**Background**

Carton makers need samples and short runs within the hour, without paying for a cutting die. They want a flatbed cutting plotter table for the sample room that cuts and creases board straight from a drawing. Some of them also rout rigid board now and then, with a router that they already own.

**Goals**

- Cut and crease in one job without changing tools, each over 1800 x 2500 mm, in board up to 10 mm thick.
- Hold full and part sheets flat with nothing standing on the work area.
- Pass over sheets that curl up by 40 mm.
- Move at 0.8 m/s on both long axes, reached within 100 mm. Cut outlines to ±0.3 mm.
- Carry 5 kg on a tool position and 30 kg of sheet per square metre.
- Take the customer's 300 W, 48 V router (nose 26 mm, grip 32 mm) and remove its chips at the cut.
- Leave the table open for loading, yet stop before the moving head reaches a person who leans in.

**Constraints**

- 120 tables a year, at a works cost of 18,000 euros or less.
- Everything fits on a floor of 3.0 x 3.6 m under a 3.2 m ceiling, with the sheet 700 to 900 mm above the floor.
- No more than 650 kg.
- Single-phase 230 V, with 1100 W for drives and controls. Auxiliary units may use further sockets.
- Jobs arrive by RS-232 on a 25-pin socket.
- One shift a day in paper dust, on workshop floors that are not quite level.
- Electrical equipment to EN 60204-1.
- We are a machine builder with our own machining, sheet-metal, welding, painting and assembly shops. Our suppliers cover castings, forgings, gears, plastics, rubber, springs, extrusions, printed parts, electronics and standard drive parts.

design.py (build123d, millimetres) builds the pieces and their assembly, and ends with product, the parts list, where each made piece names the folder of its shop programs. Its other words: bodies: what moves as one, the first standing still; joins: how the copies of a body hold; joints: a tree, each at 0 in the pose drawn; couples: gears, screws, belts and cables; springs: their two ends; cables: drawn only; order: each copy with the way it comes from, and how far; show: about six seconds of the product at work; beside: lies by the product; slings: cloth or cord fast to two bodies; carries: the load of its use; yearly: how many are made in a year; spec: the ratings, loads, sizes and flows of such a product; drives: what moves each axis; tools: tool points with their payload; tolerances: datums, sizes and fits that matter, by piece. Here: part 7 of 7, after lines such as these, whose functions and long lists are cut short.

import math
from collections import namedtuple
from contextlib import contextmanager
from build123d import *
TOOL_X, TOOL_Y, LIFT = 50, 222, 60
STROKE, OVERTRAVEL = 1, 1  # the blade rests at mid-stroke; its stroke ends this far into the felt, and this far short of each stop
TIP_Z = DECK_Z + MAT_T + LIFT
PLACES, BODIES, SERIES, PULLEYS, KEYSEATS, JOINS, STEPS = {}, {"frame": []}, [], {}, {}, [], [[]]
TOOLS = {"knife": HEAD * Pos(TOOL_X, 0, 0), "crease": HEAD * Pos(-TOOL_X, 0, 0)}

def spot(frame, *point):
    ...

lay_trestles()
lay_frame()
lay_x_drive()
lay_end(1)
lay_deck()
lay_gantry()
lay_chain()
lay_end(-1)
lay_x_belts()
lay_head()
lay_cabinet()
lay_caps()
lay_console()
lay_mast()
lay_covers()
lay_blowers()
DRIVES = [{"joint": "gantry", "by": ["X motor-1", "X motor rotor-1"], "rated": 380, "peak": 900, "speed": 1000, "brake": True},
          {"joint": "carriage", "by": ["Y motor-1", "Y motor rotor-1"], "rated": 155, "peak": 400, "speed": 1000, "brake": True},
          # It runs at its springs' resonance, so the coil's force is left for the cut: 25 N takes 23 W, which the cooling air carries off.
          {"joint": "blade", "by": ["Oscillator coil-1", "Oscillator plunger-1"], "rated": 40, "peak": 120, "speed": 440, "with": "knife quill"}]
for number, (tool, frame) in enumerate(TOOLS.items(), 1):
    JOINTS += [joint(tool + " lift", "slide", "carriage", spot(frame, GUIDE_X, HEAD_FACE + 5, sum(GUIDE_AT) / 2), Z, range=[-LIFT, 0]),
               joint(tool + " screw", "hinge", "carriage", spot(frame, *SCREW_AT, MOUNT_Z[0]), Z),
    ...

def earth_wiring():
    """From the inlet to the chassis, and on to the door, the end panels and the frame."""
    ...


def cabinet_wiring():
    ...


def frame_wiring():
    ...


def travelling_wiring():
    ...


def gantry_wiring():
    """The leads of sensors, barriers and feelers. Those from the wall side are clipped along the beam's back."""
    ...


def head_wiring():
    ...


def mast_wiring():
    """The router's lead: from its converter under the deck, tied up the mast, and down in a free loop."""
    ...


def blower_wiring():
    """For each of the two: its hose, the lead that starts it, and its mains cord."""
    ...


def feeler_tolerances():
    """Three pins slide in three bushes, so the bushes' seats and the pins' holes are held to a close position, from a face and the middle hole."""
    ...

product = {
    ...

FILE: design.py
    "drives": DRIVES,
    "tools": [{"on": f"Spindle block-{number}", "at": spot(frame, 0, TOOL_Y, TIP_Z), "payload_kg": 5} for number, frame in enumerate(TOOLS.values(), 1)],
    # 230 V 6 A from the inlet's fuse and switch feeds the logic supply, and the drive supply through the safety relay; both leads have three cores.
    # Stop: the stop switch, the front and the rear light barrier, and the four feelers in series each go to an input of the safety relay on two channels that are closed
    #     while all is clear (stop lead; safety cable, gantry board). The controller can only ask for a restart. The relay's instant outputs make the amplifiers brake at
    #     their peak current into the chopper: 12 mm of reaction and 30 of braking from 1000 mm/s, and the barriers lead the head by 49 and the hood by 79.
    #     After 0.2 s its delayed outputs take off the torque, drop the four brakes and open the drive supply. The brakes also close when the mains fails.
    # 48 V 21 A, drive supply and chopper: X amplifier to the X motor, its encoder and brake (hybrid cable, 2.5 mm2); Y amplifier to the Y motor (flat cable, 1 mm2) and to its
    #     encoder and brake (flat cable); tool amplifier to the two lift and two turn motors (flat cable of 10 x 0.5 mm2 and 6 signal cores, head plug, 8.5 A sockets on the head board), to their
    #     line-driver encoders and the two lift brakes (flat cable, gantry board, signal ribbon, head board), and to the oscillator's coil and sensors (the same flat cable, head plug, lead and plug);
    #     spindle converter to the router (lead up the mast), which runs only while the oscillator is off.
    # 24 V 4.5 A, logic supply: safety relay, fan and controller board, which switches the four zone valves, reads the two X sensors, and feeds and reads the two Y sensors
    #     and the head's four (flat cable, gantry board); the light barriers take their 24 V there too. The three amplifiers have a two-core lead each, for the four brakes
    #     and for their logic and encoders, which keep count while the 48 V is off.
    # 5 V 0.5 A, controller board: keypad board and display (console cable). 5 V 0.5 A, head board: the tools' encoders and the pointer.
    # Three more outputs of the controller board, 24 V 10 mA each, start the spindle converter, the vacuum blower and the dust extractor; the last two have their own mains cords.
    "cables": earth_wiring() + cabinet_wiring() + frame_wiring() + travelling_wiring() + gantry_wiring() + head_wiring() + mast_wiring() + blower_wiring(),
    "order": STEPS[0],
    "tolerances": feeler_tolerances(),
    "show": [
        {"move": {"gantry": -1150, "carriage": 400}, "seconds": 1.2},
        {"move": {"crease lift": -LIFT}, "seconds": 0.3},
        {"move": {"gantry": -350, "wheel": -3000}, "seconds": 0.9},
        {"move": {"crease lift": 0, "crease quill": 90, "knife quill": 90}, "seconds": 0.3},
        {"move": {"knife lift": -LIFT, "shoe": STROKE}, "seconds": 0.3},
        {"move": {"carriage": 1100, "blade": -STROKE / 2}, "seconds": 0.8},
        {"move": {"knife quill": 0, "blade": STROKE / 2}, "seconds": 0.2},
        {"move": {"gantry": -1150, "blade": -STROKE / 2}, "seconds": 0.9},
        {"move": {"knife quill": -90, "blade": STROKE / 2}, "seconds": 0.2},
        {"move": {"carriage": 400, "blade": -STROKE / 2}, "seconds": 0.8},
        {"move": {"knife lift": 0, "shoe": 0, "blade": 0}, "seconds": 0.3},
        {"move": {"gantry": 0, "carriage": 0, "knife quill": 0, "crease quill": 0}, "seconds": 1.2}],
    "carries": [{"on": ["Felt-1"], "newtons": 1350}],  # 30 kg of sheet to the square metre
    # Air goes through the felt and the upper skins, round the ribs' ends, by spigots, hoses and valves into the manifold, and on to the blower.
    # The router's chips, or the oscillator's cooling air, go through the cuff, the suction hose and the mast into the extractor.
    "spec": {"grams": 500000, "volts": 230, "watts": 1100},
}
